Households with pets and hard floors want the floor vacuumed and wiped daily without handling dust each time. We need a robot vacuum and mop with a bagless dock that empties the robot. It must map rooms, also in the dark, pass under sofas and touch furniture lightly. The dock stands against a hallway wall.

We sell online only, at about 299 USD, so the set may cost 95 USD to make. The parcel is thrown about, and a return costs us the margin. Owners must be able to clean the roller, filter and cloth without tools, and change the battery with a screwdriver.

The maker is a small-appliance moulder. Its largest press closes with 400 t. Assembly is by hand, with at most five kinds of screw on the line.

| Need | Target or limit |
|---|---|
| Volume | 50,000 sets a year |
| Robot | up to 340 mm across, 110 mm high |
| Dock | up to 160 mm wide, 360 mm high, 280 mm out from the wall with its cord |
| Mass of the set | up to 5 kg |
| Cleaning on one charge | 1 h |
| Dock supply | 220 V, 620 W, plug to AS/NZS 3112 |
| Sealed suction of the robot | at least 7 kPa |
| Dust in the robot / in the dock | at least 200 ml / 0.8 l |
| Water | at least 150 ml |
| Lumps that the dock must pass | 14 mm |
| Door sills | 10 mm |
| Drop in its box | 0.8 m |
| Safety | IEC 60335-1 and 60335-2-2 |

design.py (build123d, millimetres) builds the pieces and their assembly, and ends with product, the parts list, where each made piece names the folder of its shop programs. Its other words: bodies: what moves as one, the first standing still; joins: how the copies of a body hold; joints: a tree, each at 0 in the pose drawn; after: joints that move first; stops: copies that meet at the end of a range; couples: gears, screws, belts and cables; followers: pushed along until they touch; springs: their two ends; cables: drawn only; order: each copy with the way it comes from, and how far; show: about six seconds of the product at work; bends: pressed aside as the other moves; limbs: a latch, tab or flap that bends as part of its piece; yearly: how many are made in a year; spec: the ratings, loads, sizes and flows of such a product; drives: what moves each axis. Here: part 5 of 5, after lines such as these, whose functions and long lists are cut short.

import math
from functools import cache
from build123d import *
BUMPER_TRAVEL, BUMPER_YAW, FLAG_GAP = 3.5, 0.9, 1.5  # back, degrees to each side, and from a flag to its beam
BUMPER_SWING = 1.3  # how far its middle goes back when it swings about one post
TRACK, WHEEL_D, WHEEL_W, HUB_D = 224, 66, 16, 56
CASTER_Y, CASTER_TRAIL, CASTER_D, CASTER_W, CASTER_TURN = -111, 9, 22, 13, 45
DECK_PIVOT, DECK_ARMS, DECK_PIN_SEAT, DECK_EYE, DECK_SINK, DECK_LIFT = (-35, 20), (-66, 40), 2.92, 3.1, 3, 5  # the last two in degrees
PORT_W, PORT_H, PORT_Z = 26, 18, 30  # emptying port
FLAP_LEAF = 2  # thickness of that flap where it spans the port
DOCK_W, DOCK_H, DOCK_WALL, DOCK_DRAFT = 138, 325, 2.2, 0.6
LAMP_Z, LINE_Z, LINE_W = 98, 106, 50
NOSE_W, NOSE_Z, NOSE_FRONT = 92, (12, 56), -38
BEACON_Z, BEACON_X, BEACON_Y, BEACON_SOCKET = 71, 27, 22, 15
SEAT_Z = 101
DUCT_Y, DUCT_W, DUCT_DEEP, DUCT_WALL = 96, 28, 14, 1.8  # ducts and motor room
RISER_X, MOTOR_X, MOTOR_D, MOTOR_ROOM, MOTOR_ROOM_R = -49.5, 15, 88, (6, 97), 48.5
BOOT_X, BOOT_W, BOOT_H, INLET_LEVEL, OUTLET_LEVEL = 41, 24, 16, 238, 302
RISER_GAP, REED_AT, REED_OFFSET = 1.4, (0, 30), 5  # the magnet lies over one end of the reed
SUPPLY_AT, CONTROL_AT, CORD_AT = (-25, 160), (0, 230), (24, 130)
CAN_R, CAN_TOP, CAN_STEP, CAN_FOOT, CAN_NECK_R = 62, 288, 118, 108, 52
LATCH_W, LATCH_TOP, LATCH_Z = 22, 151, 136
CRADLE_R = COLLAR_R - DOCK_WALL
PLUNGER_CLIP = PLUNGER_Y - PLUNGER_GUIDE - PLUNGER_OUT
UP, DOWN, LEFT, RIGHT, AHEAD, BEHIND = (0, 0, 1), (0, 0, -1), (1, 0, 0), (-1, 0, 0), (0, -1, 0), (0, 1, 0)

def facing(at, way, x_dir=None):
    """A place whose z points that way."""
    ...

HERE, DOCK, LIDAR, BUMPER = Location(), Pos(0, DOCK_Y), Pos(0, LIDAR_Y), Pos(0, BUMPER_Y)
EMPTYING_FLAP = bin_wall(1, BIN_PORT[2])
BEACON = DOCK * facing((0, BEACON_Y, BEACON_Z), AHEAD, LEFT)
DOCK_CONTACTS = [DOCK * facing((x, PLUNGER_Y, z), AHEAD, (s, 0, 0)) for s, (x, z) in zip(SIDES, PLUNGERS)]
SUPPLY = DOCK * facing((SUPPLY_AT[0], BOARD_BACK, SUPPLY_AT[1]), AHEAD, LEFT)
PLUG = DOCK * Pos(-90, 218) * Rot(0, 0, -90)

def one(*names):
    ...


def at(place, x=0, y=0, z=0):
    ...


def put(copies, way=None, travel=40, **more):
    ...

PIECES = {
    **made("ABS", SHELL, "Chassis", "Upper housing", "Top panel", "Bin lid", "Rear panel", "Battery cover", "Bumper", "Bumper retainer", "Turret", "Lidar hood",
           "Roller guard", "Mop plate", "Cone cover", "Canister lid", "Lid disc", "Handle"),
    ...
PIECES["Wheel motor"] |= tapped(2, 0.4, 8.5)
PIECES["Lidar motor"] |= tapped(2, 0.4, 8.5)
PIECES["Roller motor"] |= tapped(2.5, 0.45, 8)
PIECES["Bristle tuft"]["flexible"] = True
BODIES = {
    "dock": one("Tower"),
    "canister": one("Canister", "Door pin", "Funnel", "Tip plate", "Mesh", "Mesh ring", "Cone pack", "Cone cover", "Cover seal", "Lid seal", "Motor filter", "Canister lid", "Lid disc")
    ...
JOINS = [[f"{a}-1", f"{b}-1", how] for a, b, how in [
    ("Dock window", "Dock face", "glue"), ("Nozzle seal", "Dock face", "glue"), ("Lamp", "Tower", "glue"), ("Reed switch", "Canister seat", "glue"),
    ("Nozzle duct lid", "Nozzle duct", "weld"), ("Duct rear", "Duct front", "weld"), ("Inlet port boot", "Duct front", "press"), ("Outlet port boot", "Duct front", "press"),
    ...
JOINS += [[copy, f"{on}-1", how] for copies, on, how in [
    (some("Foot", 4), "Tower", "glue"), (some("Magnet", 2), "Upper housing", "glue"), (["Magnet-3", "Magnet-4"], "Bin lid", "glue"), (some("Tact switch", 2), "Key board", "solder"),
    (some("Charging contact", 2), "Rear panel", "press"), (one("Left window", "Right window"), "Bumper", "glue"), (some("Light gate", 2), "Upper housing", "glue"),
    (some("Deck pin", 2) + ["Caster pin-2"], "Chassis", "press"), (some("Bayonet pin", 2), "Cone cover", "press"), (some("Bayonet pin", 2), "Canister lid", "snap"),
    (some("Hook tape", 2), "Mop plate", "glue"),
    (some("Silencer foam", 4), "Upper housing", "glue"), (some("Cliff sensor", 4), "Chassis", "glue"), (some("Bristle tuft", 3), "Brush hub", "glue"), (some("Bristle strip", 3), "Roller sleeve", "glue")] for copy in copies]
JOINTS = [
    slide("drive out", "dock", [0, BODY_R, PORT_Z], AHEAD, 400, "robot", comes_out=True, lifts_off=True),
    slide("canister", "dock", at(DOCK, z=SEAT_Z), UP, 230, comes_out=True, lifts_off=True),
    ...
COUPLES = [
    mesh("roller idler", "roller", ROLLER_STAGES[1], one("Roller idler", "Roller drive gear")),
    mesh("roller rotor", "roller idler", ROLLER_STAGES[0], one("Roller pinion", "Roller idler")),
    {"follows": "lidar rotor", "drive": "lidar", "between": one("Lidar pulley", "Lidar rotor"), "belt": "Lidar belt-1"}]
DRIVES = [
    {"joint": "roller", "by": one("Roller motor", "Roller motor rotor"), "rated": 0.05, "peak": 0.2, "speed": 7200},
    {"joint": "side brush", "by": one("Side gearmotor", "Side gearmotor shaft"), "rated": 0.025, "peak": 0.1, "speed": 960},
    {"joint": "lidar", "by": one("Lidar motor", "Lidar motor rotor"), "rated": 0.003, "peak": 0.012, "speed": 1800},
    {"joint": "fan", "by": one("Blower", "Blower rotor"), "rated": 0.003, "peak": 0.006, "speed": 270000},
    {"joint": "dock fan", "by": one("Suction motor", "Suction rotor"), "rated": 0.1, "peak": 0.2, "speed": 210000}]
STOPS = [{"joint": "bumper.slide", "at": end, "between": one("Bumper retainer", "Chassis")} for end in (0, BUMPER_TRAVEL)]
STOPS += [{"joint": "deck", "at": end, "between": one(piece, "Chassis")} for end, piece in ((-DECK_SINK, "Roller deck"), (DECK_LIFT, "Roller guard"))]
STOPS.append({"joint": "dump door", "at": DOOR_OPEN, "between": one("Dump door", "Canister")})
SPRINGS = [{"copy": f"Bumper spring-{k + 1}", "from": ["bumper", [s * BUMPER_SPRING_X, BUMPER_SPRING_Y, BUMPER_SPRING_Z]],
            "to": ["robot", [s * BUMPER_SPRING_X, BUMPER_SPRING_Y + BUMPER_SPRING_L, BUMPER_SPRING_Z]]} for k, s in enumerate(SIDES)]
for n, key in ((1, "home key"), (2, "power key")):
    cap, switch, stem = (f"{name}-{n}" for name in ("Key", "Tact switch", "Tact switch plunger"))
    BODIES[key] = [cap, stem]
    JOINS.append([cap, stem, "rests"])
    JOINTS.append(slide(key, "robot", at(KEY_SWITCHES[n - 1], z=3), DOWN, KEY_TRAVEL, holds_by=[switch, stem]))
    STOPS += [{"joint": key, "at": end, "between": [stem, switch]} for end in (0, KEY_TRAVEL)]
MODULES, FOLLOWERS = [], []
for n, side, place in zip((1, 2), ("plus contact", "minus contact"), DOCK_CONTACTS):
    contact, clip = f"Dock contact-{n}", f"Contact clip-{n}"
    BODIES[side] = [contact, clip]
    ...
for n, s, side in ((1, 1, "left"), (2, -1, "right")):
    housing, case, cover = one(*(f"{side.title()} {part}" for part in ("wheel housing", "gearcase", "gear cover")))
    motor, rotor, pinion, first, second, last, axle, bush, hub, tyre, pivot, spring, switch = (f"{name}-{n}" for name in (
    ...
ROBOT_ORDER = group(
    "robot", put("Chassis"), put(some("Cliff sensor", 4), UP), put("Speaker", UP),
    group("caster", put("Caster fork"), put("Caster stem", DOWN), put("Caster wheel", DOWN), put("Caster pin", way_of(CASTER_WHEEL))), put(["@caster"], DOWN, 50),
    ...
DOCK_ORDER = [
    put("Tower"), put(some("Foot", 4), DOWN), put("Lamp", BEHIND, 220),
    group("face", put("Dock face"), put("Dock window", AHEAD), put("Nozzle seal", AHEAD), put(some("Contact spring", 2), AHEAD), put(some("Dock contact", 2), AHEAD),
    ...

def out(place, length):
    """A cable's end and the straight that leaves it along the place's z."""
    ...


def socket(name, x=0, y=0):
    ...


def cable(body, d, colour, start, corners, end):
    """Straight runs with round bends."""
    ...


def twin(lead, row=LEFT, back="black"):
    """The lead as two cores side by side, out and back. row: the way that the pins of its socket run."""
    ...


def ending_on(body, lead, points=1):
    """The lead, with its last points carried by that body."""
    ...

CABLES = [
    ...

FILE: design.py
    # dock
    cable("dock", 5, "black", out(PLUG * facing((0, 42, 10), BEHIND), 12), [at(DOCK, CORD_AT[0], y, z) for y, z in ((218, 3), (178, 3), (178, CORD_AT[1]), (119, CORD_AT[1]))], out(socket("mains"), 19)),
    *twin(cable("dock", 3, "brown", out(socket("motor"), 25), [(37, 336, 114), (43, 336, 41)], out(DOCK * facing((MOTOR_X + 28, DUCT_Y + 28, 40), BEHIND), 6)), UP, "blue"),
    *twin(cable("dock", 2.5, "brown", out(socket("supply in"), 12), [], out(SUPPLY * Pos(0, -30, 11), 18)), LEFT, "blue"),
    *twin(cable("dock", 2, "red", out(socket("supply out"), 16), [], out(SUPPLY * Pos(0, 30, 11), 10))),
    ending_on("plus contact", cable("dock", 1.5, "red", out(socket("contacts", -1.25), 9), [(30, 317, 141), (40, 247, 98), (5, 222, 54), (5, 189, 53)], out(DOCK_CONTACTS[0] * facing((-2, 0, PLUNGER_CLIP - 2.5), RIGHT), 12))),
    ending_on("minus contact", cable("dock", 1.5, "black", out(socket("contacts", 1.25), 10), [(-43, 309, 254), (-44, 293, 262), (-25, 269, 249), (-25, 256, 100), (-5, 222, 54), (-5, 189, 53)],
                                     out(DOCK_CONTACTS[1] * facing((-2, 0, PLUNGER_CLIP - 2.5), RIGHT), 12))),
    cable("dock", 2, "grey", out(socket("beacon"), 9), [(-27, 312, 210), (36, 306, 149), (36, 244, 99)], out(BEACON * facing((BEACON_SOCKET, 0, 0), DOWN), 9)),
    *twin(cable("dock", 1.5, "white", out(socket("lamp"), 9), [(32, 306, 168), (30, 253, 99)], out(DOCK * facing((0, 1 - CRADLE_R, LAMP_Z), BEHIND), 7)), UP),
    *twin(cable("dock", 1.5, "white", out(socket("reed"), 8), [(-46, 285, 264), (-21, 276, 252), (-40, 248, 98)], out(DOCK * facing((REED_AT[0] + REED_OFFSET - 8, REED_AT[1], SEAT_Z - 2), RIGHT), 3)), UP)]

ROLL = 360 / (math.pi * WHEEL_D)  # degrees of a wheel for each millimetre


def cleaning(distance, turns):
    return {"drive out": distance, "left wheel": distance * ROLL, "right wheel": distance * ROLL, "caster wheel": distance * 360 / (math.pi * CASTER_D),
            "side brush": 360 * turns, "roller": 720 * turns, "lidar": 540 * turns, "fan": 1080 * turns}


product = {
    "name": "Lidar robot vacuum and mop with bagless emptying dock",
    "yearly": 50000,
    "pieces": PIECES,
    "bodies": BODIES,
    "joins": JOINS,
    "joints": JOINTS,
    "stops": STOPS,
    "couples": COUPLES,
    "followers": FOLLOWERS,
    "springs": SPRINGS,
    "drives": DRIVES,
    "limbs": [{"name": "door latch", "of": "Dump door-1", "box": [[-12, 59, CAN_FOOT], [12, 66, LATCH_TOP + 1]], "at": at(DOCK, 0, 61.5, CAN_FOOT), "axis": RIGHT, "range": [0, 2.5],
               "after": {"canister": 230}},
              {"name": "emptying flap", "of": "Emptying flap-1", "box": [[-20, -8, -0.5], [20, 7.5, FLAP_LEAF + 0.5]], "at": at(EMPTYING_FLAP, 0, 7.5, 0.4), "axis": LEFT, "range": [0, 85]}],
    "bends": [one("Inlet boot", "Chassis"), one("Inlet boot", "Dust bin")],
    "cables": CABLES,
    "order": [*DOCK_ORDER, ROBOT_ORDER, put(["@robot"], AHEAD, 100)],
    "show": [{"move": {"dock fan": 1440, "emptying flap": 85}, "seconds": 0.6, "steady": True},
             {"move": {"dock fan": 2880, "emptying flap": 0}, "seconds": 0.6, "steady": True},
             {"move": {"deck": DECK_LIFT, **cleaning(130, 1.5)}, "seconds": 1.2, "steady": True},
             {"move": {"deck": 0, **cleaning(260, 3)}, "seconds": 1.2, "steady": True},
             {"move": {"bumper.slide": BUMPER_TRAVEL}, "seconds": 0.3},
             {"move": {"bumper.slide": BUMPER_SWING, "bumper.turn": BUMPER_YAW}, "seconds": 0.3},
             {"move": {"bumper.slide": 0, "bumper.turn": 0, **cleaning(0, 6)}, "seconds": 2.4, "steady": True}],
    "spec": {"grams": 4500,
             "size": [308, None, DOCK_H], "volts": 220, "watts": 620, "run_hours": 1,
             "flows": [{"of": "air", "in": at(DOCK, 0, NOSE_FRONT + 4, PORT_Z), "out": at(DOCK, -BOOT_X, 30, INLET_LEVEL), "bore": 14}]}}
